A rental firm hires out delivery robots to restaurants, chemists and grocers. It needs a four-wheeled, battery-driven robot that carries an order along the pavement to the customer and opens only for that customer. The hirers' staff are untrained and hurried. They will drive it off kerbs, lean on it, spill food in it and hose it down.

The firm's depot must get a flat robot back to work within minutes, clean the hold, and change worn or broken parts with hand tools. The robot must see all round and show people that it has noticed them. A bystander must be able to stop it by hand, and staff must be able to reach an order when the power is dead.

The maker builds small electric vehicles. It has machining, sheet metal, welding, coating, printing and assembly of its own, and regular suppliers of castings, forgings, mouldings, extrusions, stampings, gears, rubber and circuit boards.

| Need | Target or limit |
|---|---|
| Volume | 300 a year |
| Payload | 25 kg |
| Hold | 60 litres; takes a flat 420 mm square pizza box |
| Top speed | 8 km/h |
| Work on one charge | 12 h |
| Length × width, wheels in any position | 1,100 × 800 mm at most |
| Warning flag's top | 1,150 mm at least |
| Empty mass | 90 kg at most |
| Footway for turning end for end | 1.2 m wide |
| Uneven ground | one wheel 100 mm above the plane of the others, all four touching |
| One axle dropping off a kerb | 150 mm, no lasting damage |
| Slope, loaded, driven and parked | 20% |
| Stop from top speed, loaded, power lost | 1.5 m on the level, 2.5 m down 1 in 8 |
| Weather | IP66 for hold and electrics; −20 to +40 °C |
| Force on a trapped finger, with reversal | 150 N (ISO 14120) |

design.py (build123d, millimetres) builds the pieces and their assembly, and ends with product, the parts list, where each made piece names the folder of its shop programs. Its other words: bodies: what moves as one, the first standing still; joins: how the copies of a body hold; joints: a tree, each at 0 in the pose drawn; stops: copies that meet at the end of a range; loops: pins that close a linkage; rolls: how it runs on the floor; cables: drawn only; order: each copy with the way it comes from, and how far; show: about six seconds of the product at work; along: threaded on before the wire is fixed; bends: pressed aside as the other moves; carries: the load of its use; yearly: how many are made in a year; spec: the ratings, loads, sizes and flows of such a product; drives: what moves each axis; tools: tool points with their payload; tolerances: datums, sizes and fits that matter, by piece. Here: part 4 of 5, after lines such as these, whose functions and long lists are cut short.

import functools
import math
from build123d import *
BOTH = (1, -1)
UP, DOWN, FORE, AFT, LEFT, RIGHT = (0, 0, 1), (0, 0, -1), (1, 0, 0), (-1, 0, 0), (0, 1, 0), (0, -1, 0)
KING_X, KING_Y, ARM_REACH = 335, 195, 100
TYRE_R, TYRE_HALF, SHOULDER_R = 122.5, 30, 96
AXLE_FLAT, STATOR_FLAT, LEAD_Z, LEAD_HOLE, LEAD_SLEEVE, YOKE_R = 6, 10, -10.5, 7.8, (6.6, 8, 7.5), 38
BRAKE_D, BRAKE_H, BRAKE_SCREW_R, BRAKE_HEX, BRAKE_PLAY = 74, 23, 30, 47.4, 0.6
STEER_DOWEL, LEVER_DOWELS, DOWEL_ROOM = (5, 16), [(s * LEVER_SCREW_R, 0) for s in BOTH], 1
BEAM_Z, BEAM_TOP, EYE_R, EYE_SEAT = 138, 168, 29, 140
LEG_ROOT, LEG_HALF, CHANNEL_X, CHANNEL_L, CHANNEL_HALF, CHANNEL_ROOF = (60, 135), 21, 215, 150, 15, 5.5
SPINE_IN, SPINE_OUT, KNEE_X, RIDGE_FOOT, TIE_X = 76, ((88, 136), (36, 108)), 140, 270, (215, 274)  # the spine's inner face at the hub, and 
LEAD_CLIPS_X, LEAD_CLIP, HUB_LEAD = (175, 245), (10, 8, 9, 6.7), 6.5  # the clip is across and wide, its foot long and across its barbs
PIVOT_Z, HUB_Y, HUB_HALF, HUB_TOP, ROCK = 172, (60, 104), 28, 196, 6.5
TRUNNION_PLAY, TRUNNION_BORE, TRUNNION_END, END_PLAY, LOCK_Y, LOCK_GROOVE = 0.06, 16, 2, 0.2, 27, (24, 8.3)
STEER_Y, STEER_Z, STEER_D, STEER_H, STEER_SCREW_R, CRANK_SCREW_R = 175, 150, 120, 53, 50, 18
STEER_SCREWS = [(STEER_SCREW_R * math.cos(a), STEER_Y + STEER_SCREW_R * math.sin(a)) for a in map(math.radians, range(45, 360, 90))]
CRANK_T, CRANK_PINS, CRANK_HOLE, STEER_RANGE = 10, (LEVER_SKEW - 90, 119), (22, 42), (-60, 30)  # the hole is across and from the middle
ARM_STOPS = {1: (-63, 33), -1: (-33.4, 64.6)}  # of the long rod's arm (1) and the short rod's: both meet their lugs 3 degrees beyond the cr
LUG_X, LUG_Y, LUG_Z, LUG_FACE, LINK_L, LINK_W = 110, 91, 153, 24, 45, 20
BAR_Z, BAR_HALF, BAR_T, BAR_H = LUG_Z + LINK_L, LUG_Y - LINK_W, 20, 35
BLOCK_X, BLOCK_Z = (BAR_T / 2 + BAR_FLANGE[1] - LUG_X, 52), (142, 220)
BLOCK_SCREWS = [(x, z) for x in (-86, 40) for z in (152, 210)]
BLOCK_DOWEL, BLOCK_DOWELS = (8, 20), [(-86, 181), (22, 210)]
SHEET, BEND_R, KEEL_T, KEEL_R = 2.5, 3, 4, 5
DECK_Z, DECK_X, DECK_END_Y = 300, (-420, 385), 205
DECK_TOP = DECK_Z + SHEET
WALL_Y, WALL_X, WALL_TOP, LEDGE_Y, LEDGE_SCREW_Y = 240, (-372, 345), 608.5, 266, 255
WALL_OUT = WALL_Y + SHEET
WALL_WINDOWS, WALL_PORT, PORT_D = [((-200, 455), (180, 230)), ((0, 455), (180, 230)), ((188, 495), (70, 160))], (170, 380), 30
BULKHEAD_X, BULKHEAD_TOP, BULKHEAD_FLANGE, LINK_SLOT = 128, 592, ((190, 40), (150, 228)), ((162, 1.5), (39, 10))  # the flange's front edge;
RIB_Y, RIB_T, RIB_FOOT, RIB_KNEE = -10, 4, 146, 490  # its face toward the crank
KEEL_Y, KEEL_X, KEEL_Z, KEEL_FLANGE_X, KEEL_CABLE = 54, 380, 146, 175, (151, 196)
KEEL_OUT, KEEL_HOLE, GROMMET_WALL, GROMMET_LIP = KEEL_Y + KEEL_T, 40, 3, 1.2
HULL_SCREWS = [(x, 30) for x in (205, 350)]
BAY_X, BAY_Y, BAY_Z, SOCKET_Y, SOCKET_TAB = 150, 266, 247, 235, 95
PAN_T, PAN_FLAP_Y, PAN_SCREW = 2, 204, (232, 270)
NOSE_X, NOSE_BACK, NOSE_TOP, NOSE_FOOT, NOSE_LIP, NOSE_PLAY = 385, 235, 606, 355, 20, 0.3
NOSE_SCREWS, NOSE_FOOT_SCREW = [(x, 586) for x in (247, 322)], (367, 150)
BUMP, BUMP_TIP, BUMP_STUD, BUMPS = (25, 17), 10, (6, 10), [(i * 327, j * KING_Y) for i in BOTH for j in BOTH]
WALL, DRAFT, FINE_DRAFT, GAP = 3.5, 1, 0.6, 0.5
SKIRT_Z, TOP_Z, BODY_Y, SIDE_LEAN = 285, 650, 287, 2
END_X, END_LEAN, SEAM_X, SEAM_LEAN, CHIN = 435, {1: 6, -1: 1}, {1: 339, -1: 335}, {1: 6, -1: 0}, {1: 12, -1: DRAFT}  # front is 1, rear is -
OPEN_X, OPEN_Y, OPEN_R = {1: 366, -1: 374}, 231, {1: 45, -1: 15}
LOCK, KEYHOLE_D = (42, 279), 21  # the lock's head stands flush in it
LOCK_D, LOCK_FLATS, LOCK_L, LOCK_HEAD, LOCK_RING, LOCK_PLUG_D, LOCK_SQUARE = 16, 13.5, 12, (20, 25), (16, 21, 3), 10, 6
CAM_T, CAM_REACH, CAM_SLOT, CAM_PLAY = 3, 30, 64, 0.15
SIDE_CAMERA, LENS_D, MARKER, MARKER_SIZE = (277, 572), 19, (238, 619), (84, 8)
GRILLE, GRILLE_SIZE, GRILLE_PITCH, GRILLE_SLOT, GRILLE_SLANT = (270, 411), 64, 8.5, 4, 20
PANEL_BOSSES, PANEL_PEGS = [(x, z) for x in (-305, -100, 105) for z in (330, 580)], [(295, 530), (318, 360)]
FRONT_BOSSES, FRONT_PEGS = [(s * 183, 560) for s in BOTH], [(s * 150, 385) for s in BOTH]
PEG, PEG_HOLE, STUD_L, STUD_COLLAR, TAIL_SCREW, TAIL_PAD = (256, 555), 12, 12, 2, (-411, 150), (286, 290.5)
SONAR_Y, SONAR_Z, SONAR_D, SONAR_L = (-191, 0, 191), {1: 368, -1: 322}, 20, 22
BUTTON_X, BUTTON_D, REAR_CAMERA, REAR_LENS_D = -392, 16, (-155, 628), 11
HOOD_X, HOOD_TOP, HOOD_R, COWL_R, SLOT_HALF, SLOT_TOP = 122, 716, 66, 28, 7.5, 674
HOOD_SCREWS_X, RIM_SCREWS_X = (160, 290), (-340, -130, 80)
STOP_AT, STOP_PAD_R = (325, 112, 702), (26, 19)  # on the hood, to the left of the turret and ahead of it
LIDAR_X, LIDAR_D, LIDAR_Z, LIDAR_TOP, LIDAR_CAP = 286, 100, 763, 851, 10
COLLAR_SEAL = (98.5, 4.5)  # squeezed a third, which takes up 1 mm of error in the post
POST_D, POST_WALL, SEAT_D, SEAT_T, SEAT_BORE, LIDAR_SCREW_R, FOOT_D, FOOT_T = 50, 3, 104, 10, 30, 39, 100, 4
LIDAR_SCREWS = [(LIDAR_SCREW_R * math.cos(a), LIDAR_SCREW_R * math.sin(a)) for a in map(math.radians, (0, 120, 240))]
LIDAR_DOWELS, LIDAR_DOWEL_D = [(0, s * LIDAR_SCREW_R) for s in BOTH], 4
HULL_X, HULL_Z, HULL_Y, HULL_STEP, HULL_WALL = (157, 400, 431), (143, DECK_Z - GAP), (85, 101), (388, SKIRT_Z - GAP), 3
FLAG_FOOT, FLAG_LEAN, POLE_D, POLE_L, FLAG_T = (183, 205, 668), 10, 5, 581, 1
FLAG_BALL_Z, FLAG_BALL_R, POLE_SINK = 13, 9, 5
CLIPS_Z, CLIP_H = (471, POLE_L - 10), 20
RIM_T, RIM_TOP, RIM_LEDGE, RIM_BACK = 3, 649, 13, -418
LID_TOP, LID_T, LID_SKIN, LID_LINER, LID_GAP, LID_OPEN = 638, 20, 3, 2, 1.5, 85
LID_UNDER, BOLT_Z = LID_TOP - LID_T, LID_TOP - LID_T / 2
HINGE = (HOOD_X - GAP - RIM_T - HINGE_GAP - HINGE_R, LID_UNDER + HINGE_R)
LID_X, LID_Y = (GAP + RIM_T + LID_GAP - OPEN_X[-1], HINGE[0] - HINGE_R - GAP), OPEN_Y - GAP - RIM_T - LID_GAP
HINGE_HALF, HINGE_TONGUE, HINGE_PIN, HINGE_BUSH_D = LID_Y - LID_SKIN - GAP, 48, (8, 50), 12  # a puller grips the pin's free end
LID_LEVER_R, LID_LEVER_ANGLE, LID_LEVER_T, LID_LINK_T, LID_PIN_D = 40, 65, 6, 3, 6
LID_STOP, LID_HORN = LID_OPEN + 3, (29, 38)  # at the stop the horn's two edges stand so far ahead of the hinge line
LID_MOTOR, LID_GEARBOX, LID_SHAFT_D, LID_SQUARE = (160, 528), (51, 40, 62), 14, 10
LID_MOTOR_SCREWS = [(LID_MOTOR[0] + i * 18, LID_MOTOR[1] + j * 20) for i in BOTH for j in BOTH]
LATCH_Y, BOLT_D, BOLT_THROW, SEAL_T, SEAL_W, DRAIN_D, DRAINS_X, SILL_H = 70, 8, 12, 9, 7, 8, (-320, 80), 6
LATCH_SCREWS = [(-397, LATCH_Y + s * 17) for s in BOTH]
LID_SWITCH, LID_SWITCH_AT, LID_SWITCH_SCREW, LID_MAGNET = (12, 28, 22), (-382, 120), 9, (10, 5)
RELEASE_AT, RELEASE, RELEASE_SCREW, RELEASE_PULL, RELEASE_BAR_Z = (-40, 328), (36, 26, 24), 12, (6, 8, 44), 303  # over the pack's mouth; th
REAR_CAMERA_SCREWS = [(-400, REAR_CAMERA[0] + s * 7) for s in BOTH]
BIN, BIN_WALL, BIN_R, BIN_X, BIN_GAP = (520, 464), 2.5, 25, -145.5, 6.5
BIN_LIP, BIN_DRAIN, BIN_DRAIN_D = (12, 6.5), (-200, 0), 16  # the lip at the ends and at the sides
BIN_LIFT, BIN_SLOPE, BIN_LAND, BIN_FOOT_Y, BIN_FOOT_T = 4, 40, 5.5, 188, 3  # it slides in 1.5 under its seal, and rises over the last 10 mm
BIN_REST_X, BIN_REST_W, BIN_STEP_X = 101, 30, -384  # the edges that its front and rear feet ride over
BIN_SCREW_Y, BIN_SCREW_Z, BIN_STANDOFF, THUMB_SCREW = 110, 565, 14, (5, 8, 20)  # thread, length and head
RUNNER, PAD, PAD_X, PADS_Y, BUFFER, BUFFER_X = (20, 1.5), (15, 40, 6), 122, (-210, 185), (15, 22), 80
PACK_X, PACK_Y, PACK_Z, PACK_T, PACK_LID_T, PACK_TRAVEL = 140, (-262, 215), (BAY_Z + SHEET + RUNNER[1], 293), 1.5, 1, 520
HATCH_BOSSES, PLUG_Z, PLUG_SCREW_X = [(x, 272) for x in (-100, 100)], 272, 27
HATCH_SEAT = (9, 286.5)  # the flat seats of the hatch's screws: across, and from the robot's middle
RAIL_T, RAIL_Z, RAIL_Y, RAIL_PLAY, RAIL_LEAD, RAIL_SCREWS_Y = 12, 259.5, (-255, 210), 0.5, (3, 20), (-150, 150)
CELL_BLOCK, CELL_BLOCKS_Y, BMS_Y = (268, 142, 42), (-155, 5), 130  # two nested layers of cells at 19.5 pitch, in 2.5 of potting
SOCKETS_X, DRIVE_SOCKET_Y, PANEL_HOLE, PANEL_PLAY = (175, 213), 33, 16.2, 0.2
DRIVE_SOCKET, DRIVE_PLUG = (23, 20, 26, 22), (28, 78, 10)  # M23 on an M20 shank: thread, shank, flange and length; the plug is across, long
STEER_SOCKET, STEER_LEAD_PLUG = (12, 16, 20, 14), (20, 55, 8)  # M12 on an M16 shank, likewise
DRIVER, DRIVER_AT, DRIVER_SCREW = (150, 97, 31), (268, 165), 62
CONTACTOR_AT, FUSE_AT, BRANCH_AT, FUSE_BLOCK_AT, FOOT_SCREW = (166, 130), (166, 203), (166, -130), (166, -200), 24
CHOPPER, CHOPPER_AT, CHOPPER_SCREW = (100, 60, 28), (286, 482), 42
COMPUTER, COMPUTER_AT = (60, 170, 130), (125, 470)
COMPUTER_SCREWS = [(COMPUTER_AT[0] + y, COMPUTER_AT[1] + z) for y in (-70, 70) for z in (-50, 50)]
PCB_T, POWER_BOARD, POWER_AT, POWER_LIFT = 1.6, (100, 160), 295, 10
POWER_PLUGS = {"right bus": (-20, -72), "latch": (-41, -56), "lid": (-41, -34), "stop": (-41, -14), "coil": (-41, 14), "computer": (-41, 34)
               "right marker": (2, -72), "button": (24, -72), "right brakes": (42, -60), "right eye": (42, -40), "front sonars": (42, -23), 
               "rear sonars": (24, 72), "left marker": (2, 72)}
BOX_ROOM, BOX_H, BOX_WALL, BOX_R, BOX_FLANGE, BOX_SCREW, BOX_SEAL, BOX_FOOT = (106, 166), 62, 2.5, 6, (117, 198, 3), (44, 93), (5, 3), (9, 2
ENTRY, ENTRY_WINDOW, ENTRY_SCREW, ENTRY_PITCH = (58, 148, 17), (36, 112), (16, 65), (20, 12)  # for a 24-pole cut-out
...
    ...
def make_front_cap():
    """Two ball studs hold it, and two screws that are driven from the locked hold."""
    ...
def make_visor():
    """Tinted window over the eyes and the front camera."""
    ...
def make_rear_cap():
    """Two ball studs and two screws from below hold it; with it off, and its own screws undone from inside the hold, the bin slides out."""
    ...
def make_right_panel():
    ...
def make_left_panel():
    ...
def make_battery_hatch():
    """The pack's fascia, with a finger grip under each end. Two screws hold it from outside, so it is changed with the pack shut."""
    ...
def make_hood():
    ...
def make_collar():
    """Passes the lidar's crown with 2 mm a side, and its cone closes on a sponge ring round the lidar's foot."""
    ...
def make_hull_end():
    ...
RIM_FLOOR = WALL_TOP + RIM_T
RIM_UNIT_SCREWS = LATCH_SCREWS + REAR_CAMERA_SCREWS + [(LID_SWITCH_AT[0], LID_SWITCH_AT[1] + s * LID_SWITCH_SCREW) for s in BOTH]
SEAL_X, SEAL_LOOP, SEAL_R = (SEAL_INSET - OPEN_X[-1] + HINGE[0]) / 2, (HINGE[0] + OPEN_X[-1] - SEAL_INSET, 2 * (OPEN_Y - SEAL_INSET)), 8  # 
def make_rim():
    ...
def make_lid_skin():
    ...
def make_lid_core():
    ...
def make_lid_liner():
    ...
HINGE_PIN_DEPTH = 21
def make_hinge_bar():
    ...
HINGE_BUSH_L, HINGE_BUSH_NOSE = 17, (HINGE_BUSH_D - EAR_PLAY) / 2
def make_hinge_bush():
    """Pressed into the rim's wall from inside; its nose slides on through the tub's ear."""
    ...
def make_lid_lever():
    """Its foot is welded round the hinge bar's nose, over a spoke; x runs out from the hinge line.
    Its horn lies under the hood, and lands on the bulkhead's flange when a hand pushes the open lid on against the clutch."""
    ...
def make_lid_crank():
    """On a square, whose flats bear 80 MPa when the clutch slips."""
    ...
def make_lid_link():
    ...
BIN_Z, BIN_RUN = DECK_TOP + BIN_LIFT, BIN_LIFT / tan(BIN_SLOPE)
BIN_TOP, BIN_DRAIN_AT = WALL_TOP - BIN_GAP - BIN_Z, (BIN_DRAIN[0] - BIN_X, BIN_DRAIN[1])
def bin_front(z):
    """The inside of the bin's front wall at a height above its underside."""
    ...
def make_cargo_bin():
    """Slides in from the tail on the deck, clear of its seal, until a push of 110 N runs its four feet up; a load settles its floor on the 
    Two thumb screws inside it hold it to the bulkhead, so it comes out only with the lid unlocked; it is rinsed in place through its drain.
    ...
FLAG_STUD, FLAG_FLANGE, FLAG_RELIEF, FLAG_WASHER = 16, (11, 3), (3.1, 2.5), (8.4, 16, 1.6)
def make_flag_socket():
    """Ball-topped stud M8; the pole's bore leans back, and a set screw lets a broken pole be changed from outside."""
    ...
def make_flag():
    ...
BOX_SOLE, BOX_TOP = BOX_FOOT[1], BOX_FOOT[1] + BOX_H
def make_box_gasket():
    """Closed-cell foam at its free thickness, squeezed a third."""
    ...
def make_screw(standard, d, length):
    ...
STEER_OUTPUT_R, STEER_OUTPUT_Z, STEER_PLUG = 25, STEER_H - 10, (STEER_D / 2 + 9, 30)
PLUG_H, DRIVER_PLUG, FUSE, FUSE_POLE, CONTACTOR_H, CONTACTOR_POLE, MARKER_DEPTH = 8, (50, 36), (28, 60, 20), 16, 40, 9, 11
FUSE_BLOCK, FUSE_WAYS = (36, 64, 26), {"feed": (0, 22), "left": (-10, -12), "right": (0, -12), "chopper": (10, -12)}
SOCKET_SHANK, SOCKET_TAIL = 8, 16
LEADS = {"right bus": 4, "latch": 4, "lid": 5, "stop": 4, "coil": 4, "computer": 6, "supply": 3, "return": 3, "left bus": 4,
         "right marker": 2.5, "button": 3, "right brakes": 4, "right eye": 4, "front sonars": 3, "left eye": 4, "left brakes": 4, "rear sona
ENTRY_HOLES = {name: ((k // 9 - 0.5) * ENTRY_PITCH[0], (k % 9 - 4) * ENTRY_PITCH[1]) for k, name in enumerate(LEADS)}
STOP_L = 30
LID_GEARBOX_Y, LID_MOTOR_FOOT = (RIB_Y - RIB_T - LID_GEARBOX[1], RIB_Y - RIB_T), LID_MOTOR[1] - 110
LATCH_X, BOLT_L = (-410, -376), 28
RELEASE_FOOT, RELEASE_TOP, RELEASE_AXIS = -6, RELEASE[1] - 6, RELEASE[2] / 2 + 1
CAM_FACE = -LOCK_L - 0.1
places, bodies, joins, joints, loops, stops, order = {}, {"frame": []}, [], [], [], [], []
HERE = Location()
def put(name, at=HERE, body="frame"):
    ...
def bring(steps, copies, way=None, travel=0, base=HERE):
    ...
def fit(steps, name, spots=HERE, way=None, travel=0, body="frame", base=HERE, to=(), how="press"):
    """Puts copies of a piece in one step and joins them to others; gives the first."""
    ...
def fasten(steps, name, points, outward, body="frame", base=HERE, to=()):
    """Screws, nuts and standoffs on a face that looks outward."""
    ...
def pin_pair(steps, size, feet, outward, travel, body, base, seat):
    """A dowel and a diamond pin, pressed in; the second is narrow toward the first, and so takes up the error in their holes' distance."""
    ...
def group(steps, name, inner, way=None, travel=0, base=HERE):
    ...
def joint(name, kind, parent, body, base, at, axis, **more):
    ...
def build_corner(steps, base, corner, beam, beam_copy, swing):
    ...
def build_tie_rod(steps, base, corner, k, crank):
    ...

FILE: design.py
def build_side(side, s):
    """The right side is the left one turned half round."""
    base, beam, crank, link, steps = Rot(0, 0, 90 - 90 * s), side + " beam", side + " crank", side + " link", []
    casting = fit(steps, "Beam", body=beam, base=base)
    for clip in LEAD_CLIPS:
        fit(steps, "Lead clip", clip.location, clip.z_dir, 12, beam, base, [casting])
    fit(steps, "Trunnion bush", on((0, HUB_Y[0], PIVOT_Z), LEFT), RIGHT, 20, beam, base, [casting])
    fit(steps, "Trunnion bush", on((0, HUB_Y[1], PIVOT_Z), RIGHT), LEFT, 20, beam, base, [casting])
    fit(steps, "Trunnion", on((0, 0, PIVOT_Z), LEFT), LEFT, 225, "frame", base)
    centre = base * Pos(0, STEER_Y, STEER_Z)
    bring(steps, [put("Steering actuator", centre, beam), put("Steering output", centre, crank)], UP, 50)
    fasten(steps, "Cap screw M6x16", [(x, y, BEAM_Z + 6) for x, y in STEER_SCREWS], DOWN, beam, base)
    pinned = []
    plate = fit(pinned, "Crank", Pos(0, 0, STEER_H), body=crank, base=centre)
    pin_pair(pinned, "5x16", [p + (0, 0, STEER_H - CRANK_DOWEL_SINK + STEER_DOWEL[1]) for p in CRANK_DOWELS], DOWN, 10, crank, centre, plate)
    group(steps, crank, pinned, UP, 10)
    fasten(steps, "Button screw M5x16", [p + (0, 0, STEER_H + CRANK_T) for p in CRANK_SCREWS], UP, crank, centre)
    joint("rock " + side, "hinge", "frame", beam, HERE, (0, s * sum(HUB_Y) / 2, PIVOT_Z), LEFT, range=[-ROCK, ROCK], holds_by="load")
    joint("steer " + side, "hinge", beam, crank, centre, (0, 0, STEER_H), UP, range=STEER_RANGE)
    for k, end in enumerate(BOTH):
        corner = ("front " if end * s > 0 else "rear ") + side
        build_corner(steps, base * Pos(end * KING_X, KING_Y, 0), corner, beam, casting, ARM_STOPS[end])
        build_tie_rod(steps, base, corner, k, crank)
    y = s * (LUG_Y - LINK_W / 2)
    upright = Location(Plane((-LUG_X, y, LUG_Z), x_dir=UP, z_dir=LEFT))
    bring(steps, [put("Drop link", upright, link), put("Drop link ball", upright, beam), put("Drop link ball", upright * Pos(LINK_L, 0, 0), "balance bar")], (0, -s, 0), 20)
    fit(steps, "Drop link pin", on((-LUG_X, s * (LUG_Y + LINK_SEAT), LUG_Z), (0, -s, 0)), (0, -s, 0), 68, beam)
    joint(link, "ball", beam, link, HERE, (-LUG_X, y, LUG_Z), UP)
    loops.append({"between": [link, "balance bar"], "at": [-LUG_X, y, BAR_Z], "type": "ball"})
    group(order, side + " running gear", steps, (0, s, 0), 320)
    fasten(order, "Set screw M8x16", [(0, s * LOCK_Y, PIVOT_Z - LOCK_GROOVE[0] / 2 - 16)], DOWN)
    fit(order, "Drop link pin", on((-LUG_X, s * (BAR_HALF - LINK_SEAT), BAR_Z), (0, s, 0)), (0, s, 0), 68, "balance bar")


def build_frame():
    """Clinch parts go into the flat pieces; the frame is TIG welded in a jig and then coated, with the pivot block masked."""
    tub = fit(order, "Body tub")
    fasten(order, "Clinch nut M4", [(x, s * LEDGE_SCREW_Y, WALL_TOP - SHEET) for x in RIM_SCREWS_X + HOOD_SCREWS_X for s in BOTH] + [(x, y, DECK_Z) for x, y in BOX_SCREWS], DOWN, to=[tub])
    fit(order, "Standoff M3x10", [Pos(x, y, DECK_Z) for x, y in POWER_HOLES], DOWN, 12, to=[tub])
    fit(order, "Standoff M4x12", [on((TAIL_SCREW[0], s * TAIL_SCREW[1], DECK_TOP), DOWN) for s in BOTH], UP, 14, to=[tub])
    fit(order, "Stud M6x10", [on((x, y, DECK_TOP), DOWN) for x, y in BUMPS], UP, 12, to=[tub])
    steps = []
    bulkhead = fit(steps, "Bulkhead")
    fit(steps, "Standoff M5x14", [on((BULKHEAD_X + SHEET, y, z), AFT) for y, z in BIN_SCREWS], FORE, 16, to=[bulkhead])
    rib = fit(steps, "Drive rib", HERE, FORE, 70, to=[bulkhead], how="weld")
    group(order, "bulkhead", steps, UP, 310)
    fit(order, "Bin rest", [Pos(BIN_REST_X, s * BIN_FOOT_Y, DECK_TOP) for s in BOTH], UP, 310, to=[tub], how="weld")
    steps = []
    bay = fit(steps, "Battery bay")
    for s in BOTH:
        fasten(steps, "Clinch nut M4", [(s * BAY_X, k * PAN_SCREW[0], PAN_SCREW[1]) for k in BOTH], (-s, 0, 0), to=[bay])
    group(order, "bay", steps, DOWN, 60)
    joins.extend([sheet, tub, "weld"] for sheet in (bulkhead, rib, bay))
    spine = []
    block = fit(spine, "Pivot block")
    for s in BOTH:
        base, out, steps = Rot(0, 0, 90 - 90 * s), (0, s, 0), []
        fit(spine, "Dowel 8x20", [on((x, s * (KEEL_Y - BLOCK_DOWEL_SINK), z), out) for x, z in BLOCK_DOWELS], out, 18, to=[block])
        keel = fit(steps, "Keel", base=base)
        fasten(steps, "Clinch nut M4", [(k * x, y, KEEL_Z + KEEL_T) for x, y in HULL_SCREWS for k in BOTH], UP, base=base, to=[keel])
        group(spine, ("left keel", "right keel")[s < 0], steps, out, 10)
        fasten(spine, "Button screw M8x20", [(x, s * KEEL_OUT, z) for x, z in BLOCK_SCREWS], out)
        joins.extend([keel, other, "weld"] for other in (tub, bay))
    group(order, "spine", spine, DOWN, 60)
    fit(order, "Rock ramp", [ramp_place(s) for s in BOTH], DOWN, 10)
    fasten(order, "Sunk screw M4x12", RAMP_HEADS, UP)
    fit(order, "Bump stop", [Pos(x, y, DECK_Z) for x, y in BUMPS], DOWN, 10)
    fit(order, "Battery rail", [Pos(s * BAY_X, 0, RAIL_Z - s * RAIL_T / 2) * Rot(0, 90 - 90 * s, 0) for s in BOTH], RIGHT, PACK_TRAVEL)
    for s in BOTH:
        fasten(order, "Tapping screw 4.2x9.5", [(s * (BAY_X + SHEET), y, RAIL_Z) for y in RAIL_SCREWS_Y], (s, 0, 0))
    fit(order, "Pack runner", [Pos(s * PAD_X, sum(PACK_Y) / 2, BAY_Z + SHEET) for s in BOTH], RIGHT, PACK_TRAVEL, to=[bay], how="glue")
    fit(order, "Pack pad", [Pos(s * PAD_X, y, DECK_Z) for y in PADS_Y for s in BOTH], DOWN, 10, to=[tub], how="glue")
    fit(order, "Pack buffer", [on((x, SOCKET_Y, z), RIGHT) for x, z in BUFFER_SCREWS], RIGHT, PACK_TRAVEL)
    fasten(order, "Button screw M4x8", [(x, SOCKET_Y + SHEET, z) for x, z in BUFFER_SCREWS], LEFT)


def upright(point, outward):
    """A place on a wall: z out of it, y up."""
    return Location(Plane(point, x_dir=Vector(UP).cross(Vector(outward)), z_dir=outward))


sockets, RELEASE_PLACE = {}, upright((RELEASE_AT[0], -WALL_OUT, RELEASE_AT[1]), RIGHT)


def grommets(steps, points, outward):
    """Rubber sockets for a cover's ball studs; the points lie on the sheet's inner face."""
    fit(steps, "Peg grommet", [on(p, outward) for p in points], outward, 8)
    return list(zip(steps[-1]["put"], (Vector(p) + Vector(outward) * (SHEET + PEG_STAND) for p in points)))


def ball_studs(steps, cover, inward):
    fit(steps, "Ball stud", [on(point, inward) for socket, point in sockets[cover]], inward, 50)
    joins.extend([stud, socket, "snap"] for stud, (socket, point) in zip(steps[-1]["put"], sockets[cover]))


def build_electrics():
    for s in BOTH:
        fit(order, "Keel grommet", [on((k * KEEL_CABLE[0], s * KEEL_Y, KEEL_CABLE[1]), (0, s, 0)) for k in BOTH], (0, s, 0), 10)
    sockets["rear"] = grommets(order, [(PEG_FLANGE_X + SHEET, s * PEG[0], PEG[1]) for s in BOTH], AFT)
    for side, s in (("Left", 1), ("Right", -1)):
        sockets[side] = grommets(order, [(x, s * WALL_Y, z) for x, z in PANEL_PEGS], (0, s, 0))
    fit(order, "Wall grommet", on((WALL_PORT[0], WALL_Y, WALL_PORT[1]), LEFT), LEFT, 10)
    for socket, nut, spots in (("Steering socket", "Gland nut", STEER_SOCKETS), ("Drive socket", "Socket nut", DRIVE_SOCKETS)):
        fit(order, socket, [Pos(x, y, DECK_Z) for x, y in spots], DOWN, 18)
        fasten(order, nut, [(x, y, DECK_TOP) for x, y in spots], UP)
    fit(order, "Battery socket", upright((0, SOCKET_Y, PLUG_Z), RIGHT), RIGHT, 510)
    fasten(order, "Button screw M4x8", [(x, SOCKET_Y + SHEET, z) for x, z in SOCKET_SCREWS], LEFT)
    for name, spot in (("Contactor", CONTACTOR_AT), ("Main fuse", FUSE_AT), ("Branch fuse", BRANCH_AT), ("Fuse block", FUSE_BLOCK_AT)):
        order.append({"put": [put(name, Pos(*spot, DECK_TOP))], "path": [[0, 0, 20], [60, 0, 0], [0, 0, 290]]})
    fit(order, "Wheel driver", [Pos(DRIVER_AT[0], s * DRIVER_AT[1], DECK_TOP) for s in BOTH], UP, 310)
    fasten(order, "Button screw M4x8", [(x, y, DECK_Z) for x, y in DRIVER_SCREWS + SWITCHGEAR_SCREWS], DOWN)
    fit(order, "Power board", Pos(POWER_AT, 0, DECK_Z + POWER_LIFT), UP, 310)
    fasten(order, "Button screw M3x6", [(x, y, DECK_Z + POWER_LIFT + PCB_T) for x, y in POWER_HOLES], UP)
    steps, box = [], Pos(POWER_AT, 0, DECK_TOP)
    case = fit(steps, "Board box", base=box)
    fit(steps, "Cable entry", Pos(0, 0, BOX_TOP), UP, 10, base=box)
    fasten(steps, "Button screw M4x8", [(x, y, BOX_TOP - BOX_WALL) for x, y in corners(*ENTRY_SCREW)], DOWN, base=box)
    fit(steps, "Box gasket", HERE, DOWN, 10, base=box, to=[case], how="glue")
    group(order, "board box", steps, UP, 310)
    fasten(order, "Button screw M4x12", [(x, y, DECK_TOP + BOX_SOLE + BOX_FLANGE[2]) for x, y in BOX_SCREWS], UP)
    fit(order, "Brake chopper", upright((CHOPPER_AT[0], -WALL_Y, CHOPPER_AT[1]), LEFT), FORE, 120)
    fasten(order, "Button screw M4x8", [(x, -WALL_OUT, z) for x, z in CHOPPER_SCREWS], RIGHT)
    crank = Location(Plane((LID_MOTOR[0], 0, LID_MOTOR[1]), x_dir=LID_LEVER_WAY, z_dir=LEFT))
    order.append({"put": [put("Lid gearmotor"), put("Lid shaft", crank, "lid crank")], "path": [[0, -16, 0], [270, 0, 0]]})
    fasten(order, "Button screw M4x10", [(x, RIB_Y, z) for x, z in LID_MOTOR_SCREWS], LEFT)
    fit(order, "Lid crank", Pos(0, 0, -LID_LEVER_T), UP, 10, "lid crank", crank)
    fit(order, "Washer M5", HERE, UP, 5, "lid crank", crank)
    fasten(order, "Button screw M5x8", [(0, 0, 1.2)], UP, "lid crank", crank)
    fit(order, "Computer", upright((BULKHEAD_X + SHEET, *COMPUTER_AT), FORE), FORE, 270)
    fasten(order, "Button screw M4x8", [(BULKHEAD_X, y, z) for y, z in COMPUTER_SCREWS], AFT)
    bring(order, [put("Lid release", RELEASE_PLACE), put("Release pull", RELEASE_PLACE, "release pull")], RIGHT, 30)
    fasten(order, "Button screw M4x8", [(x, -WALL_Y, z) for x, z in RELEASE_SCREWS], LEFT)
    joint("lid release", "slide", "frame", "release pull", RELEASE_PLACE, (0, 0, 0), (0, -1, 0), range=[0, BOLT_THROW], after={"battery lock": 90, "battery": PACK_TRAVEL}, holds_by=["Lid release-1", "Release pull-1"])
    for s in BOTH:
        out = (0, s, 0)
        fit(order, "Camera", upright((SIDE_CAMERA[0], s * WALL_OUT, SIDE_CAMERA[1]), out), out, 30)
        fasten(order, "Button screw M3x8", [(x, s * WALL_Y, z) for x, z in SIDE_CAMERA_SCREWS], (0, -s, 0))
        fit(order, "Speaker", upright((GRILLE[0], s * WALL_OUT, GRILLE[1]), out) * Rot(0, 0, 45 + 45 * s), out, 30)
        fasten(order, "Button screw M4x8", [(x, s * WALL_Y, z) for x, z in SPEAKER_SCREWS], (0, -s, 0))
    steps, turret = [], Pos(LIDAR_X, 0, 0)
    nose = fit(steps, "Nose frame")
    for s in BOTH:
        fasten(steps, "Clinch nut M4", [(x, s * (WALL_Y - NOSE_PLAY - SHEET), z) for x, z in NOSE_SCREWS], (0, -s, 0), to=[nose])
    fasten(steps, "Clinch nut M4", [(NOSE_FOOT_SCREW[0], s * NOSE_FOOT_SCREW[1], DECK_TOP + SHEET) for s in BOTH], UP, to=[nose])
    fit(steps, "Standoff M3x6", [on((NOSE_X - SHEET, y, z), FORE) for y, z in EYE_HOLES], AFT, 8, to=[nose])
    foot = fit(steps, "Lidar foot", Pos(0, 0, NOSE_TOP), UP, 10, base=turret, to=[nose], how="weld")
    post = fit(steps, "Lidar post", Pos(0, 0, NOSE_TOP + FOOT_T), UP, 10, base=turret, to=[foot], how="weld")
    seat = fit(steps, "Lidar seat", Pos(0, 0, LIDAR_Z - SEAT_T), UP, 10, base=turret, to=[post], how="weld")
    fit(steps, "Lidar grommet", Pos(0, 0, NOSE_TOP - SHEET), DOWN, 10, base=turret)
    sockets["front"] = grommets(steps, [(NOSE_X - SHEET, y, z) for y, z in FRONT_PEGS], FORE)
    pin_pair(steps, "4x12", [(x, y, LIDAR_Z - 7) for x, y in LIDAR_DOWELS], UP, 10, "frame", turret, seat)
    bring(steps, [put("Lidar", turret * Pos(0, 0, LIDAR_Z)), put("Lidar crown", turret * Pos(0, 0, LIDAR_TOP - LIDAR_CAP))], UP, 10)
    fasten(steps, "Cap screw M4x16", [(x, y, LIDAR_Z - SEAT_T) for x, y in LIDAR_SCREWS], DOWN, base=turret)
    fit(steps, "Collar seal", Pos(0, 0, LIDAR_Z + COLLAR_SEAL[1] / 2), UP, 95, base=turret)
    fit(steps, "Antenna", Pos(*ANTENNA_AT, NOSE_TOP), UP, 10, to=[nose], how="glue")
    fit(steps, "Camera", upright((NOSE_X - SHEET - CAMERA_SIZE[1], 0, FRONT_CAMERA_Z), FORE), AFT, 20)
    fasten(steps, "Button screw M3x8", [(NOSE_X, y, z) for y, z in FRONT_CAMERA_SCREWS], FORE)
    for side, s in (("left", 1), ("right", -1)):
        eye, place = [], upright((NOSE_X - SHEET + EYE_LIFT, s * EYE_Y, EYE_Z), FORE)
        board = fit(eye, "Eye board", base=place)
        fit(eye, "Eye resin", Pos(0, 0, PCB_T), UP, 10, base=place, to=[board], how="glue")
        fit(eye, "Eye resin", Pos(0, 0, -EYE_RESIN[2]), DOWN, 10, base=place, to=[board], how="glue")
        group(steps, side + " eye", eye, FORE, 10)
    fasten(steps, "Button screw M3x6", [(NOSE_X - SHEET + EYE_LIFT + PCB_T, y, z) for y, z in EYE_HOLES], FORE)
    group(order, "nose", steps, FORE, 160)
    for s in BOTH:
        fasten(order, "Button screw M4x8", [(x, s * WALL_OUT, z) for x, z in NOSE_SCREWS], (0, s, 0))
    fasten(order, "Button screw M4x8", [(NOSE_FOOT_SCREW[0], s * NOSE_FOOT_SCREW[1], DECK_Z) for s in BOTH], DOWN)

def build_chassis():
    steps = []
    bar = fit(steps, "Balance bar", Pos(-LUG_X, 0, BAR_Z), body="balance bar")
    fit(steps, "Bar bush", on((BAR_T / 2 - LUG_X, 0, BAR_Z), AFT), FORE, 24, "balance bar", to=[bar])
    group(order, "balance bar", steps, LEFT, 150)
    fit(order, "Bar pin", on((BLOCK_X[0] + BAR_PIN_SEAT, 0, BAR_Z), AFT), AFT, 60)
    joint("balance bar", "hinge", "frame", "balance bar", HERE, (-LUG_X, 0, BAR_Z), FORE)
    build_side("left", 1)
    build_side("right", -1)
    fit(order, "Steering plug", [Pos(x, y, DECK_Z - STEER_SOCKET[3]) for x, y in STEER_SOCKETS], DOWN, 12)
    fit(order, "Drive plug", [Pos(x, y, DECK_Z - DRIVE_SOCKET[3]) for x, y in DRIVE_SOCKETS], DOWN, 12)
    fit(order, "Hull end", [Rot(0, 0, turn) for turn in (0, 180)], DOWN, 160)
    fasten(order, "Button screw M4x10", [(i * x, j * y, HULL_Z[0]) for x, y in HULL_SCREWS for i in BOTH for j in BOTH], DOWN)
    fit(order, "Belly pan", HERE, DOWN, 190)
    for s in BOTH:
        fasten(order, "Button screw M4x8", [(s * (BAY_X + SHEET + PAN_T), k * PAN_SCREW[0], PAN_SCREW[1]) for k in BOTH], (s, 0, 0))


LID_LEVER_WAY = Vector(math.cos(math.radians(LID_LEVER_ANGLE)), 0, math.sin(math.radians(LID_LEVER_ANGLE)))
HINGE_AT, LID_MOTOR_AT = Vector(HINGE[0], 0, HINGE[1]), Vector(LID_MOTOR[0], 0, LID_MOTOR[1])


def build_lid():
    """The bushes place the rim on the tub's ears before it is screwed down. The lid goes in with the bolt drawn back, and one clamp presses both pins home."""
    steps, bush_y = [], OPEN_Y - GAP - RIM_T - 0.2
    rim = fit(steps, "Rim")
    fit(steps, "Lid seal", Pos(SEAL_X, 0, RIM_FLOOR), UP, 40, to=[rim], how="glue")
    fit(steps, "Bin seal", Pos(BIN_X - (BIN_LIP[0] - BIN_LIP[1]) / 2, 0, WALL_TOP) * Rot(180, 0, 0), DOWN, 10, to=[rim], how="glue")
    bolt = on((LATCH_X[1] + 15 - BOLT_L, LATCH_Y, BOLT_Z), FORE)
    bring(steps, [put("Lid latch", Pos(0, LATCH_Y, RIM_FLOOR)), put("Latch bolt", bolt, "latch bolt")], AFT, 45)
    fit(steps, "Lid switch", Pos(*LID_SWITCH_AT, RIM_FLOOR), UP, 40)
    fit(steps, "Rear camera", Pos(REAR_CAMERA_SCREWS[0][0], REAR_CAMERA[0], RIM_FLOOR), UP, 40)
    fasten(steps, "Sunk screw M3x8", [(x, y, WALL_TOP) for x, y in RIM_UNIT_SCREWS], DOWN)
    group(order, "rim", steps, UP, 60)
    for s in BOTH:
        fit(order, "Hinge bush", on(HINGE_AT + (0, s * bush_y, 0), (0, s, 0)), (0, -s, 0), HINGE_BUSH_L + 4, to=[rim])
    fasten(order, "Button screw M4x8", [(x, s * LEDGE_SCREW_Y, RIM_FLOOR) for x in RIM_SCREWS_X for s in BOTH], UP)
    lid = []
    bar = fit(lid, "Hinge bar", Pos(HINGE_AT), body="lid")
    fit(lid, "Lid lever", Location(Plane(HINGE_AT - (0, LID_LEVER_T, 0), x_dir=LID_LEVER_WAY, z_dir=LEFT)), LID_LEVER_WAY, 10, "lid", to=[bar], how="weld")
    skin = fit(lid, "Lid skin", HERE, UP, 25, "lid", to=[bar], how="glue")
    core = fit(lid, "Lid core", Pos(0, 0, LID_UNDER + LID_LINER), DOWN, 25, "lid", to=[skin], how="glue")
    fit(lid, "Lid magnet", on((LID_X[0] + LID_SKIN + GAP, LID_SWITCH_AT[1], BOLT_Z), FORE), DOWN, 16, "lid", to=[core], how="glue")
    fit(lid, "Lid liner", Pos(0, 0, LID_UNDER), DOWN, 10, "lid", to=[core, bar], how="glue")
    group(order, "lid", lid, UP, 40)
    order[-1]["aside"] = {"Latch bolt-1": [-BOLT_THROW, 0, 0]}
    for s in BOTH:
        fit(order, "Dowel 8x50", on(HINGE_AT + (0, s * (HINGE_HALF - HINGE_PIN_DEPTH), 0), (0, s, 0)), (0, s, 0), HINGE_PIN[1] + 2, "lid", to=[bar])
    tips = [p + LID_LEVER_WAY * LID_LEVER_R for p in (LID_MOTOR_AT, HINGE_AT)]
    fit(order, "Lid link", Location(Plane(tips[0] + (0, 0.1, 0), x_dir=tips[1] - tips[0], z_dir=LEFT)), (tips[1] - tips[0]).normalized(), 130, "lid link")
    for tip, body in zip(tips, ("lid crank", "lid")):
        fit(order, "Link pin", on(tip, LEFT), LEFT, 300, body)  # the lower one through the wall's window
    joint("latch", "slide", "frame", "latch bolt", bolt, (0, 0, 0), DOWN, range=[0, BOLT_THROW])
    joint("lid drive", "hinge", "frame", "lid crank", HERE, LID_MOTOR_AT, LEFT, range=[0, LID_OPEN], after={"latch": BOLT_THROW})
    joint("lid", "hinge", "frame", "lid", HERE, HINGE_AT, LEFT, range=[0, LID_STOP], after={"latch": BOLT_THROW})
    joint("lid link", "hinge", "lid crank", "lid link", HERE, tips[0], LEFT)
    loops.append({"between": ["lid link", "lid"], "at": list(tips[1]), "axis": LEFT})


def build_covers():
    steps = []
    hood = fit(steps, "Hood")
    fit(steps, "Collar", Pos(LIDAR_X, 0, HOOD_TOP), UP, 10, to=[hood], how="glue")
    fit(steps, "Stop switch", Pos(STOP_AT), UP, STOP_L + 2)
    fit(steps, "Gland nut", on(Vector(STOP_AT) - (0, 0, WALL), DOWN), DOWN, STOP_L + 2)
    fit(steps, "Flag socket", Pos(FLAG_FOOT), UP, 16)
    fasten(steps, "Washer M8", [Vector(FLAG_FOOT) - (0, 0, WALL)], DOWN)
    fasten(steps, "Nyloc nut M8", [Vector(FLAG_FOOT) - (0, 0, WALL + FLAG_WASHER[2])], DOWN)
    group(order, "hood", steps, UP, 250)
    fasten(order, "Button screw M4x8", [(x, s * LEDGE_SCREW_Y, RIM_FLOOR) for x in HOOD_SCREWS_X for s in BOTH], UP)
    for side, s in (("Left", 1), ("Right", -1)):
        steps, out = [], (0, s, 0)
        panel = fit(steps, side + " panel")
        fit(steps, "Marker lamp", upright((MARKER[0], s * side_face_y(MARKER[1]), MARKER[1]), out), out, 14, to=[panel], how="glue")
        ball_studs(steps, side, (0, -s, 0))
        group(order, side + " flank", steps, out, 100)
        order.append({"put": [put("Tapping screw 4.2x16", on((x, s * WALL_Y, z), (0, -s, 0))) for x, z in PANEL_BOSSES], "path": [[0, -s * 22, 0], [-540, 0, 0]]})  # in the empty hold
    steps = []
    cap = fit(steps, "Front cap")
    fit(steps, "Visor", HERE, FORE, 35, to=[cap], how="glue")
    fit(steps, "Ultrasonic sensor", [on(p, FORE) for p in sonar_spots(1)], FORE, 25, to=[cap], how="glue")
    ball_studs(steps, "front", AFT)
    group(order, "front cap", steps, FORE, 140)
    fit(order, "Tapping screw 4.2x16", [on((NOSE_X - SHEET, y, z), AFT) for y, z in FRONT_BOSSES], AFT, 840)
    steps, hold = [], Pos(BIN_X, 0, BIN_Z)
    tub = fit(steps, "Cargo bin", base=hold)
    fit(steps, "Bin bung", Pos(BIN_DRAIN_AT), UP, 310, base=hold, to=[tub])
    fit(steps, "Thumb screw", [on((BIN_X + bin_front(z - THUMB_SCREW[0] - BIN_Z), y, z), AFT) for y, z in BIN_SCREWS], AFT, 14)
    order.extend([{"group": "bin", "steps": steps}, {"put": ["@bin"], "path": [[-BIN_LAND, 0, 0], [-round(BIN_RUN + 0.05, 2), 0, -BIN_LIFT], [-560, 0, 0]]}])
    steps = []
    cap = fit(steps, "Rear cap")
    fit(steps, "Ultrasonic sensor", [on(p, AFT) for p in sonar_spots(-1)], AFT, 25, to=[cap], how="glue")
    fit(steps, "Charging receiver", on((end_face_x(-1, CHARGER_Z) + WALL, 0, CHARGER_Z), (1, 0, -tan(END_LEAN[-1]))), FORE, 110, to=[cap], how="glue")
    ball_studs(steps, "rear", FORE)
    fit(steps, "Lid button", Pos(BUTTON_X, 0, TOP_Z - 14), UP, 16, to=[cap], how="glue")
    group(order, "rear cap", steps, AFT, 130)
    fasten(order, "Button screw M4x12", [(TAIL_SCREW[0], s * TAIL_SCREW[1], TAIL_PAD[0]) for s in BOTH], DOWN)
    mast, steps = Pos(FLAG_FOOT) * Pos(0, 0, FLAG_BALL_Z) * Rot(0, -FLAG_LEAN, 0), []
    flag = fit(steps, "Flag", Plane.XZ.location * Pos(0, 0, -FLAG_T / 2), base=mast)
    fit(steps, "Flag clip", [Pos(0, 0, z) for z in CLIPS_Z], FORE, 20, base=mast, to=[flag], how="glue")
    fit(steps, "Flag pole", Pos(0, 0, -POLE_SINK), DOWN, 160, base=mast, to=[f"Flag clip-{k + 1}" for k in range(len(CLIPS_Z))], how="glue")
    group(order, "flag", steps, UP, 20, mast)
    fasten(order, "Set screw M4x6", [Vector(FLAG_FOOT) + (0, POLE_D / 2 + 6, FLAG_BALL_Z)], LEFT)


def build_battery():
    steps, floor = [], PACK_Z[0] + PACK_T
    tray = fit(steps, "Battery tray", body="battery")
    fasten(steps, "Clinch nut M4", [(x, PACK_Y[0] + PACK_T, z) for x, z in HATCH_BOSSES], LEFT, "battery", to=[tray])
    lock = upright((LOCK[0], PACK_Y[0], LOCK[1]), RIGHT)
    fit(steps, "Lock cam", lock, UP, 55, "lock cam")
    fit(steps, "Lock ring", lock * Pos(0, 0, -PACK_T - LOCK_RING[2]), UP, 30, "battery")
    bring(steps, [put("Battery lock", lock, "battery"), put("Lock plug", lock, "lock cam")], RIGHT, 18)
    fasten(steps, "Button screw M4x8", [(0, 0, CAM_FACE - CAM_T)], DOWN, "lock cam", lock)
    fit(steps, "Battery plug", upright((0, PACK_Y[1], PLUG_Z), LEFT), LEFT, 10, "battery")
    fasten(steps, "Button screw M4x8", [(x, PACK_Y[1] - PACK_T, z) for x, z in SOCKET_SCREWS], RIGHT, "battery")
    fit(steps, "Cell module", [Pos(0, y, floor) for y in CELL_BLOCKS_Y], UP, 50, "battery", to=[tray], how="glue")
    fit(steps, "Battery manager", Pos(0, BMS_Y, floor), UP, 50, "battery", to=[tray], how="glue")
    fit(steps, "Battery lid", HERE, UP, 25, "battery", to=[tray], how="glue")
    fit(steps, "Battery hatch", HERE, RIGHT, 25, "battery")
    fasten(steps, "Button screw M4x30", [(x, -HATCH_SEAT[1], z) for x, z in HATCH_BOSSES], RIGHT, "battery")
    group(order, "battery", steps, RIGHT, PACK_TRAVEL)  # with its lock open
    joint("battery", "slide", "frame", "battery", HERE, (0, 0, PLUG_Z), RIGHT, range=[0, PACK_TRAVEL], comes_out=True, after={"battery lock": 90})
    joint("battery lock", "hinge", "battery", "lock cam", lock, (0, 0, 0), DOWN, range=[0, 90], holds_by=["Battery lock-1", "Lock plug-1"])


build_frame()
build_electrics()
build_chassis()
build_lid()
build_battery()
build_covers()

SCREWS = {"Button screw": "ISO7380", "Cap screw": "ISO4762", "Set screw": "ISO4026", "Sunk screw": "ISO10642", "Tapping screw": "TAPPING"}


def copies(name, piece):
    return [at * piece for at in places[name]]


def screws(name):
    kind, _, size = name.rpartition(" ")
    return copies(name, make_screw(SCREWS[kind], *map(float, size.lstrip("M").split("x"))))


# ---------------------------------------------------------------- harness

CORNERS = ("front left", "rear left", "rear right", "front right")
cables = []


def cable(d, *corners, finish="black rubber"):
    """Straight runs joined by bends of five diameters' radius, or what the runs allow; a name among the corners is the body that carries those after it."""
    body, way = "frame", []
    for corner in corners:
        if isinstance(corner, str):
            body = corner
        else:
            way.append((body, Vector(corner)))
    runs = [b - a for (_, a), (_, b) in zip(way, way[1:])]
    needs = [0, *(5 * d * tan(a.get_angle(b) / 2) for a, b in zip(runs, runs[1:])), 0]
    room = [min(1, 0.98 * run.length / max(a + b, 1)) for run, a, b in zip(runs, needs, needs[1:])]
    marks = [(*way[0], runs[0])]
    for k in range(1, len(runs)):
        reach = needs[k] * min(room[k - 1], room[k])
        marks += [(way[k][0], way[k][1] + run.normalized() * (s * reach), run) for s, run in ((-1, runs[k - 1]), (1, runs[k]))]
    marks.append((*way[-1], runs[-1]))
    marks = [mark for mark, following in zip(marks, marks[1:]) if (following[1] - mark[1]).length > 2] + marks[-1:]
    cables.append({"d": d, "finish": finish, "through": [[body, [round(v, 2) for v in point], [round(v, 3) for v in run.normalized()]] for body, point, run in marks]})


def rise(x, y, z, top):
    """Leaves a socket upward; reversed, it comes down into one."""
    return [(x, y, z), (x, y, top)]


def plug(name, top):
    """From the power board up through the box's entry."""
    (x, y), (u, v) = POWER_PLUGS["supply" if name == "return" else name], ENTRY_HOLES[name]
    return [*rise(POWER_AT + x, y, DECK_Z + POWER_LIFT + PCB_T, 333), *rise(POWER_AT + u, v, 346, top)]


def driver_socket(s, column, row, top):
    return rise(DRIVER_AT[0] + column * DRIVER_PLUG[0], s * (DRIVER_AT[1] + row * DRIVER_PLUG[1]), DECK_TOP + DRIVER[2] + PLUG_H, top)[::-1]


def computer_socket(y, side, reach):
    """side: 1 on top, -1 underneath."""
    z = COMPUTER_AT[1] + side * COMPUTER[2] / 2
    return rise(BULKHEAD_X + 24, y, z, z + side * reach)[::-1]


def fuse_way(name, top):
    x, y = FUSE_WAYS[name]
    return rise(FUSE_BLOCK_AT[0] + x, FUSE_BLOCK_AT[1] + y, DECK_TOP + FUSE_BLOCK[2] + PLUG_H, top)


def wire_drives():
    """Each drive has one lead, whose plug passes the keel's grommet; a hub's lead is clipped to the inner side of the beam, so the hub comes off with it."""
    def to_socket(end, s, spot, foot, lane):
        """From a keel's hole, between the keels and up to a plug under the deck; a rear lead passes over the pivot block."""
        x, z, y = end * KEEL_CABLE[0] - end * (3 + lane / 2), KEEL_CABLE[1] + lane, s * (DRIVE_SOCKET_Y - 5 - lane)
        hole = [(x, s * (KEEL_OUT + 24), z), (x, y, z)]
        tunnel = [(-LUG_X - 24, y, BAY_Z - 12), (BLOCK_X[1] + 25, y, BAY_Z - 12)] if end < 0 else []
        return ["frame", *hole, *tunnel, *([(KEEL_CABLE[0] - 20, spot[1], foot - 32)] if end < 0 else []), (*spot, foot - 32), (*spot, foot)]

    drive_foot, steer_foot = (DECK_Z - socket[3] + screwed - length for socket, (_, length, screwed) in ((DRIVE_SOCKET, DRIVE_PLUG), (STEER_SOCKET, STEER_LEAD_PLUG)))
    for corner, (end, s) in zip(CORNERS, ((1, 1), (-1, 1), (-1, -1), (1, -1))):
        def leg(x, z, across=0):
            point = on_leg(x, across)
            return (end * point.X, s * point.Y, z)

        x, y, beside = end * KING_X, s * (KING_Y + ARM_REACH + LEAD_Z), -LEG_HALF - LEAD_CLIP[0] / 2
        for side in BOTH:
            cable(2, corner + " arm", (x + 1.1 * side, y + s, TYRE_R - YOKE_R), (x + 1.1 * side, y + s, TYRE_R + 1), (x + 1.1 * side, y - s * 12, TYRE_R), finish="yellow plastic")
        cable(2, corner + " arm", (x, y + s * (BRAKE_Z - LEAD_Z), TYRE_R - BRAKE_D / 2 + 3), (x, y - s, TYRE_R - 22), (x, y - s, TYRE_R + 2.5), (x, y - s * 12, TYRE_R + 1.8), finish="yellow plastic")
        cable(HUB_LEAD, corner + " arm", (x, y - s * 12, TYRE_R), (x, s * (KING_Y - 15), TYRE_R), corner.split()[1] + " beam", leg(KING_X - 35, TYRE_R, beside - 2), leg(LEAD_CLIPS_X[1] + 22, LEAD_Z_ON_LEG, beside),
              leg(KEEL_CABLE[0] - 8, LEAD_Z_ON_LEG, beside), *to_socket(end, s, (SOCKETS_X[end > 0], s * DRIVE_SOCKET_Y), drive_foot, -6))
    for side, s in (("left", 1), ("right", -1)):
        z, spot, tail = STEER_Z + STEER_PLUG[1], STEER_SOCKETS[s < 0], DECK_Z + SOCKET_TAIL
        over_leg = [(s * (KEEL_CABLE[0] - 8), s * y, ridge_z(KNEE_X) + 10) for y in (STEER_Y, 125)]
        cable(6, side + " beam", (s * STEER_PLUG[0], s * STEER_Y, z), (s * (STEER_PLUG[0] + 20), s * STEER_Y, z), *over_leg, *to_socket(s, s, spot, steer_foot, 8))
        tails = [(x, s * DRIVE_SOCKET_Y, tail) for x in SOCKETS_X]
        for k, start in enumerate(tails):
            cable(HUB_LEAD, *rise(*start, 392), *driver_socket(s, k - 1, -1, 392))
        cable(4, *rise(*spot, tail, 398), *driver_socket(s, 1, -1, 398))  # return and CAN
        cable(3, *rise(*spot, tail, 384), *fuse_way(side, 384)[::-1], finish="red rubber")
        cable(LEADS[side + " brakes"], *plug(side + " brakes", 410), *rise(*tails[1], 410)[::-1])
        cable(3, *rise(*tails[1], 340), *rise(*tails[0], 340)[::-1])


PORT_LANES = {"plus": (-4, -5), "minus": (3, 3), "bus": (5, -6), "charge plus": (-6, 3), "charge minus": (-4, 7.5), "sonars": (9, -2)}
FLANK_LANE = LEDGE_Y + 2


def port(name, inner):
    """In from behind the left flank through the wall's grommet, as far as y = inner."""
    x, z = (middle + lane for middle, lane in zip(WALL_PORT, PORT_LANES[name]))
    return [(x, FLANK_LANE, z), (x, inner, z)]


def slack(z):
    """A loop behind the left flank that lets the rear cap be drawn off far enough to part its plugs."""
    return [(WALL_X[0] - 10, FLANK_LANE - 6, z), *((x, FLANK_LANE - 6, z + lift) for x, lift in ((-340, 0), (-340, 70), (-270, 70), (-270, 0)))]


def round_rib(z):
    """Across the nose, ahead of the drive rib and between the sockets' tails."""
    return (sum(SOCKETS_X) / 2, RIB_Y, z)


def wire_supply():
    red, fuse_top, stud_top = "red rubber", DECK_TOP + FUSE[2] + PLUG_H, DECK_TOP + CONTACTOR_H + 6
    first, second = (y + s * CELL_BLOCK[1] / 2 for y, s in zip(CELL_BLOCKS_Y, BOTH))
    tail, z = second + CELL_BLOCK[1], PLUG_Z - 1
    for s, finish in ((1, red), (-1, "black rubber")):
        cable(5.5, "battery", (s * 60, first, z), (s * 60, second, z), finish=finish)
        cable(7, "battery", (s * 20, tail, z), (s * 20, BMS_Y - 26, z), finish=finish)
        cable(7, "battery", (s * 8, BMS_Y + 26, z), (s * 8, PACK_Y[1], z), finish=finish)
    over, beside = PACK_Z[1] - 7, (CELL_BLOCK[0] / 2 + PACK_X - PACK_T) / 2
    for x, way in ((45, [(90, first), (90, first + 9.5), (beside, first + 9.5), (beside, BMS_Y)]), (-45, [(-45, tail)])):  # each module's balance and thermistor lead
        cable(3, "battery", *((*p, over) for p in way), (x, BMS_Y, over), (x, BMS_Y, PACK_Z[0] + PACK_T + 14))
    cable(3, "battery", (0, BMS_Y + 26, z), (0, PACK_Y[1], z))
    for d, x, lift, way, finish in ((7, 8, 350, [*port("plus", FUSE_AT[1] + FUSE_POLE), (FUSE_AT[0], FUSE_AT[1] + FUSE_POLE, fuse_top)], red),
                                    (7, -8, 370, [*port("minus", 201), *driver_socket(1, 0, 1, 383)], "black rubber"), (3, 0, 360, [*port("bus", 215), *driver_socket(1, 1, 1, 374)], "black rubber")):
        cable(d, (x, SOCKET_Y, PLUG_Z), (x, FLANK_LANE, PLUG_Z), (x, FLANK_LANE, lift), *way, finish=finish)
    cable(5.5, *driver_socket(1, 0, 1, 400)[::-1], *driver_socket(-1, 0, 1, 400))
    cable(7, *rise(FUSE_AT[0], FUSE_AT[1] - FUSE_POLE, fuse_top, 376), *rise(CONTACTOR_AT[0], CONTACTOR_AT[1] + CONTACTOR_POLE, stud_top, 376)[::-1], finish=red)
    cable(5.5, *rise(CONTACTOR_AT[0], CONTACTOR_AT[1] - CONTACTOR_POLE, stud_top, 376), round_rib(376), *fuse_way("feed", 376)[::-1], finish=red)
    for side, s, finish, end in (("left", 1, "black rubber", driver_socket(-1, 0, 1, 400)), ("right", -1, red, fuse_way("chopper", 400)[::-1])):
        cable(5.5, *rise(CONTACTOR_AT[0], CONTACTOR_AT[1] - CONTACTOR_POLE, stud_top, 388), *driver_socket(s, -1, 1, 388), finish=red)
        cable(LEADS[side + " bus"], *plug(side + " bus", 410), *driver_socket(s, 1, 1, 410))
        x, y = CHOPPER_AT[0] + s * 6, CHOPPER[2] + PLUG_H - WALL_Y
        cable(4, (x, y, CHOPPER_AT[1]), (x, y + 26, CHOPPER_AT[1]), *end, finish=finish)
    cable(5.5, *rise(FUSE_AT[0], FUSE_AT[1] - FUSE_POLE, fuse_top, 396), round_rib(396), *rise(BRANCH_AT[0], BRANCH_AT[1] + FUSE_POLE, fuse_top, 396)[::-1], finish=red)
    cable(LEADS["supply"], *rise(BRANCH_AT[0], BRANCH_AT[1] - FUSE_POLE, fuse_top, 402), *plug("supply", 402)[::-1], finish=red)
    cable(LEADS["return"], *driver_socket(1, 0, 1, 402)[::-1], *plug("return", 402)[::-1])
    coil = end_face_x(-1, CHARGER_Z) + WALL + CHARGER[1] / 2
    for z, end, finish in ((CHARGER_Z - 4, [*port("charge plus", 205), round_rib(383), *rise(BRANCH_AT[0], BRANCH_AT[1] - FUSE_POLE, fuse_top, 383)[::-1]], red),
                           (CHARGER_Z + 4, [*port("charge minus", 212), *driver_socket(1, 0, 1, 388)], "black rubber")):
        cable(3, (coil, CHARGER[0] / 2, z), (coil + 3, 222, z), *slack(z), *end, finish=finish)
    cable(LEADS["coil"], *plug("coil", 406), (CONTACTOR_AT[0], 70, 392), (CONTACTOR_AT[0], 70, 330), (CONTACTOR_AT[0], CONTACTOR_AT[1] - 19, 330))
    cable(LEADS["stop"], *plug("stop", 430), *rise(212, STOP_AT[1], 480, 635), *rise(*STOP_AT[:2], STOP_AT[2] - STOP_L, 635)[::-1])
    cable(LEADS["computer"], *plug("computer", 418), (222, 60, 418), (222, 60, 362), *computer_socket(60, -1, 43))
    cable(LEADS["lid"], *plug("lid", 415), (215, -50, 415), (215, -50, 370), *rise(LID_MOTOR[0] + 4, sum(LID_GEARBOX_Y) / 2, LID_MOTOR_FOOT, 370)[::-1])


def wire_sensors():
    cable(6, (LIDAR_X, 0, LIDAR_Z), (LIDAR_X, 0, 572), *computer_socket(75, 1, 37))
    cable(3, (NOSE_X - SHEET - CAMERA_SIZE[1], 0, FRONT_CAMERA_Z), (320, 0, FRONT_CAMERA_Z), *computer_socket(95, 1, 23))
    cable(4, (*ANTENNA_AT, NOSE_TOP), (*ANTENNA_AT, 578), (220, 20, 578), *computer_socket(55, 1, 43))
    gap, ledge = (OPEN_Y + WALL_Y) / 2, RIM_FLOOR + 5

    def rearward(s, x, lane):
        """Up between hood and wall, inside the hinge's ear, back along the rim's flange and round its corner."""
        return [(x, s * gap, 548), (x, s * gap, ledge), (HINGE[0] - 15, s * (OPEN_Y + 1 + lane / 2), ledge), (HINGE[0] - 45, s * (gap + lane), ledge),
                (-OPEN_X[-1] - 4 - lane, s * (gap + lane), ledge)]

    for side, s in (("left", 1), ("right", -1)):
        camera, speaker = ((x, s * WALL_OUT, z) for x, z in (SIDE_CAMERA_LEAD, GRILLE))
        cable(3, camera, (camera[0], s * 200, camera[2]), (230, 125 + s * 10, camera[2]), *computer_socket(125 + s * 10, 1, 30))
        cable(3, speaker, (speaker[0], s * 215, speaker[2]), (230, 100 + s * 10, 392), *computer_socket(100 + s * 10, -1, 15))
        cable(LEADS[side + " eye"], (NOSE_X - SHEET + EYE_LIFT - EYE_RESIN[2], s * EYE_Y, EYE_Z), (POWER_AT + 42, s * EYE_Y, EYE_Z), *plug(side + " eye", 420)[::-1])
        back = side_face_y(MARKER[1]) - MARKER_DEPTH
        cable(LEADS[side + " marker"], (MARKER[0], s * back, MARKER[1]), (MARKER[0], s * (gap + 6), MARKER[1]), (170, s * gap, MARKER[1]), (HOOD_X + 22, s * gap, MARKER[1]), (HOOD_X + 22, s * gap, 575), (212, s * 222, 530), *plug(side + " marker", 440)[::-1])
        for way in BOTH:
            tail = end_face_x(way, SONAR_Z[way]) - way * (SONAR_L - 2.5)
            cable(3, (tail, s * 5, SONAR_Z[way]), (tail, s * (SONAR_Y[2] - 5), SONAR_Z[way]))
    cable(LEADS["front sonars"], *plug("front sonars", 405), *rise(NOSE_X - 19, 0, 405, SONAR_Z[1]), (end_face_x(1, SONAR_Z[1]) - SONAR_L, 0, SONAR_Z[1]))
    tail = end_face_x(-1, SONAR_Z[-1]) + SONAR_L - 2.5
    cable(LEADS["rear sonars"], *plug("rear sonars", 425), (240, 215, 400), *port("sonars", 222)[::-1], *slack(352)[::-1], (tail, 225, SONAR_Z[-1]), (tail, SONAR_Y[2] + 5, SONAR_Z[-1]))
    cable(LEADS["latch"], *plug("latch", 430), (225, 100, 450), (205, 225, 500), *rearward(1, HOOD_X + 17, 8), (LATCH_SCREWS[0][0], 180, ledge), (LATCH_SCREWS[0][0], LATCH_Y + 23, ledge))
    cable(3, (LID_SWITCH_AT[0], LID_SWITCH_AT[1] - LID_SWITCH[1] / 2, ledge), (LID_SWITCH_AT[0], LATCH_Y + 23, ledge))  # the switch shares the latch's lead
    cable(LEADS["button"], *plug("button", 430), (200, -225, 500), *rearward(-1, HOOD_X + 18, 3), (-OPEN_X[-1] - 7, -40, ledge), (BUTTON_X, 0, ledge), (BUTTON_X, 0, TOP_Z - 14))
    cable(3, *computer_socket(160, -1, 18)[::-1], (230, 160, 387), (230, -200, 470), *rearward(-1, HOOD_X + 13, 11), (REAR_CAMERA_SCREWS[0][0] + 3, -200, ledge), (REAR_CAMERA_SCREWS[0][0], REAR_CAMERA[0] - 11, ledge))


def lay_release():
    """The Bowden cable climbs behind the right flank, passes the ledge at a slant, and follows the rim to the latch."""
    x, y, lane, back = RELEASE_AT[0], -WALL_OUT - RELEASE_AXIS, -LEDGE_Y - 3, -OPEN_X[-1] - 9
    cable(4, (x, y, RELEASE_AT[1] + RELEASE_TOP), (x, y, 480), (-160, lane, 592), (-240, lane, 614), (-290, -252, BOLT_Z - 2), (back + 22, -246, BOLT_Z - 2), (back, -224, BOLT_Z), (back, LATCH_Y - 23, BOLT_Z), finish="grey plastic")


wire_drives()
lay_release()
wire_supply()
wire_sensors()


if __name__ == "__main__":
    assembly = Compound(children=[
        *copies("Tyre", make_tyre()),  # Tyre
        *copies("Hub shell", make_hub_shell()),  # Hub shell

        *copies("Motor cover", make_motor_cover()),  # Motor cover
        *copies("Hub cap", make_hub_cap()),  # Hub cap
        *copies("Wheel axle", make_wheel_axle()),  # Wheel axle
        *copies("Arm", make_arm()),  # Arm
        *copies("Axle clamp", make_axle_clamp()),  # Axle clamp
        *copies("Kingpin", make_kingpin()),  # Kingpin
        *copies("Seal sleeve", make_spacer(SEAL_SLEEVE)),  # Seal sleeve
        *copies("Inner spacer", make_spacer(INNER_SPACER)),  # Inner spacer
        *copies("Outer spacer", make_spacer(OUTER_SPACER)),  # Outer spacer
        *copies("Rod spacer", make_spacer(ROD_SPACER)),  # Rod spacer
        *copies("Steering lever", make_steering_lever()),  # Steering lever
        *copies("Beam", make_beam()),  # Beam
        *copies("Trunnion", make_trunnion()),  # Trunnion
        *copies("Crank", make_crank()),  # Crank
        *copies("Long tie rod", make_tie_rod(ROD_LENGTHS[0])),  # Long tie rod
        *copies("Short tie rod", make_tie_rod(ROD_LENGTHS[1])),  # Short tie rod
        *copies("Pivot block", make_pivot_block()),  # Pivot block
        *copies("Balance bar", make_balance_bar()),  # Balance bar
        *copies("Body tub", make_body_tub()),  # Body tub
        *copies("Bulkhead", make_bulkhead()),  # Bulkhead
        *copies("Keel", make_keel()),  # Keel
        *copies("Battery bay", make_battery_bay()),  # Battery bay
        *copies("Belly pan", make_belly_pan()),  # Belly pan
        *copies("Nose frame", make_nose_frame()),  # Nose frame
        *copies("Lidar post", make_lidar_post()),  # Lidar post
        *copies("Lidar seat", make_lidar_seat()),  # Lidar seat
        *copies("Front cap", make_front_cap()),  # Front cap
        *copies("Rear cap", make_rear_cap()),  # Rear cap
        *copies("Right panel", make_right_panel()),  # Right panel
        *copies("Left panel", make_left_panel()),  # Left panel
        *copies("Battery hatch", make_battery_hatch()),  # Battery hatch
        *copies("Hood", make_hood()),  # Hood
        *copies("Visor", make_visor()),  # Visor
        *copies("Collar", make_collar()),  # Collar
        *copies("Hull end", make_hull_end()),  # Hull end
        *copies("Rim", make_rim()),  # Rim
        *copies("Box gasket", make_box_gasket()),  # Box gasket
        *copies("Lid skin", make_lid_skin()),  # Lid skin
        *copies("Lid core", make_lid_core()),  # Lid core
        *copies("Lid liner", make_lid_liner()),  # Lid liner
        *copies("Hinge bar", make_hinge_bar()),  # Hinge bar
        *copies("Hinge bush", make_hinge_bush()),  # Hinge bush
        *copies("Lid lever", make_lid_lever()),  # Lid lever
        *copies("Lid crank", make_lid_crank()),  # Lid crank
        *copies("Lid link", make_lid_link()),  # Lid link
        *copies("Cargo bin", make_cargo_bin()),  # Cargo bin
        *copies("Flag socket", make_flag_socket()),  # Flag socket
        *copies("Flag", make_flag()),  # Flag
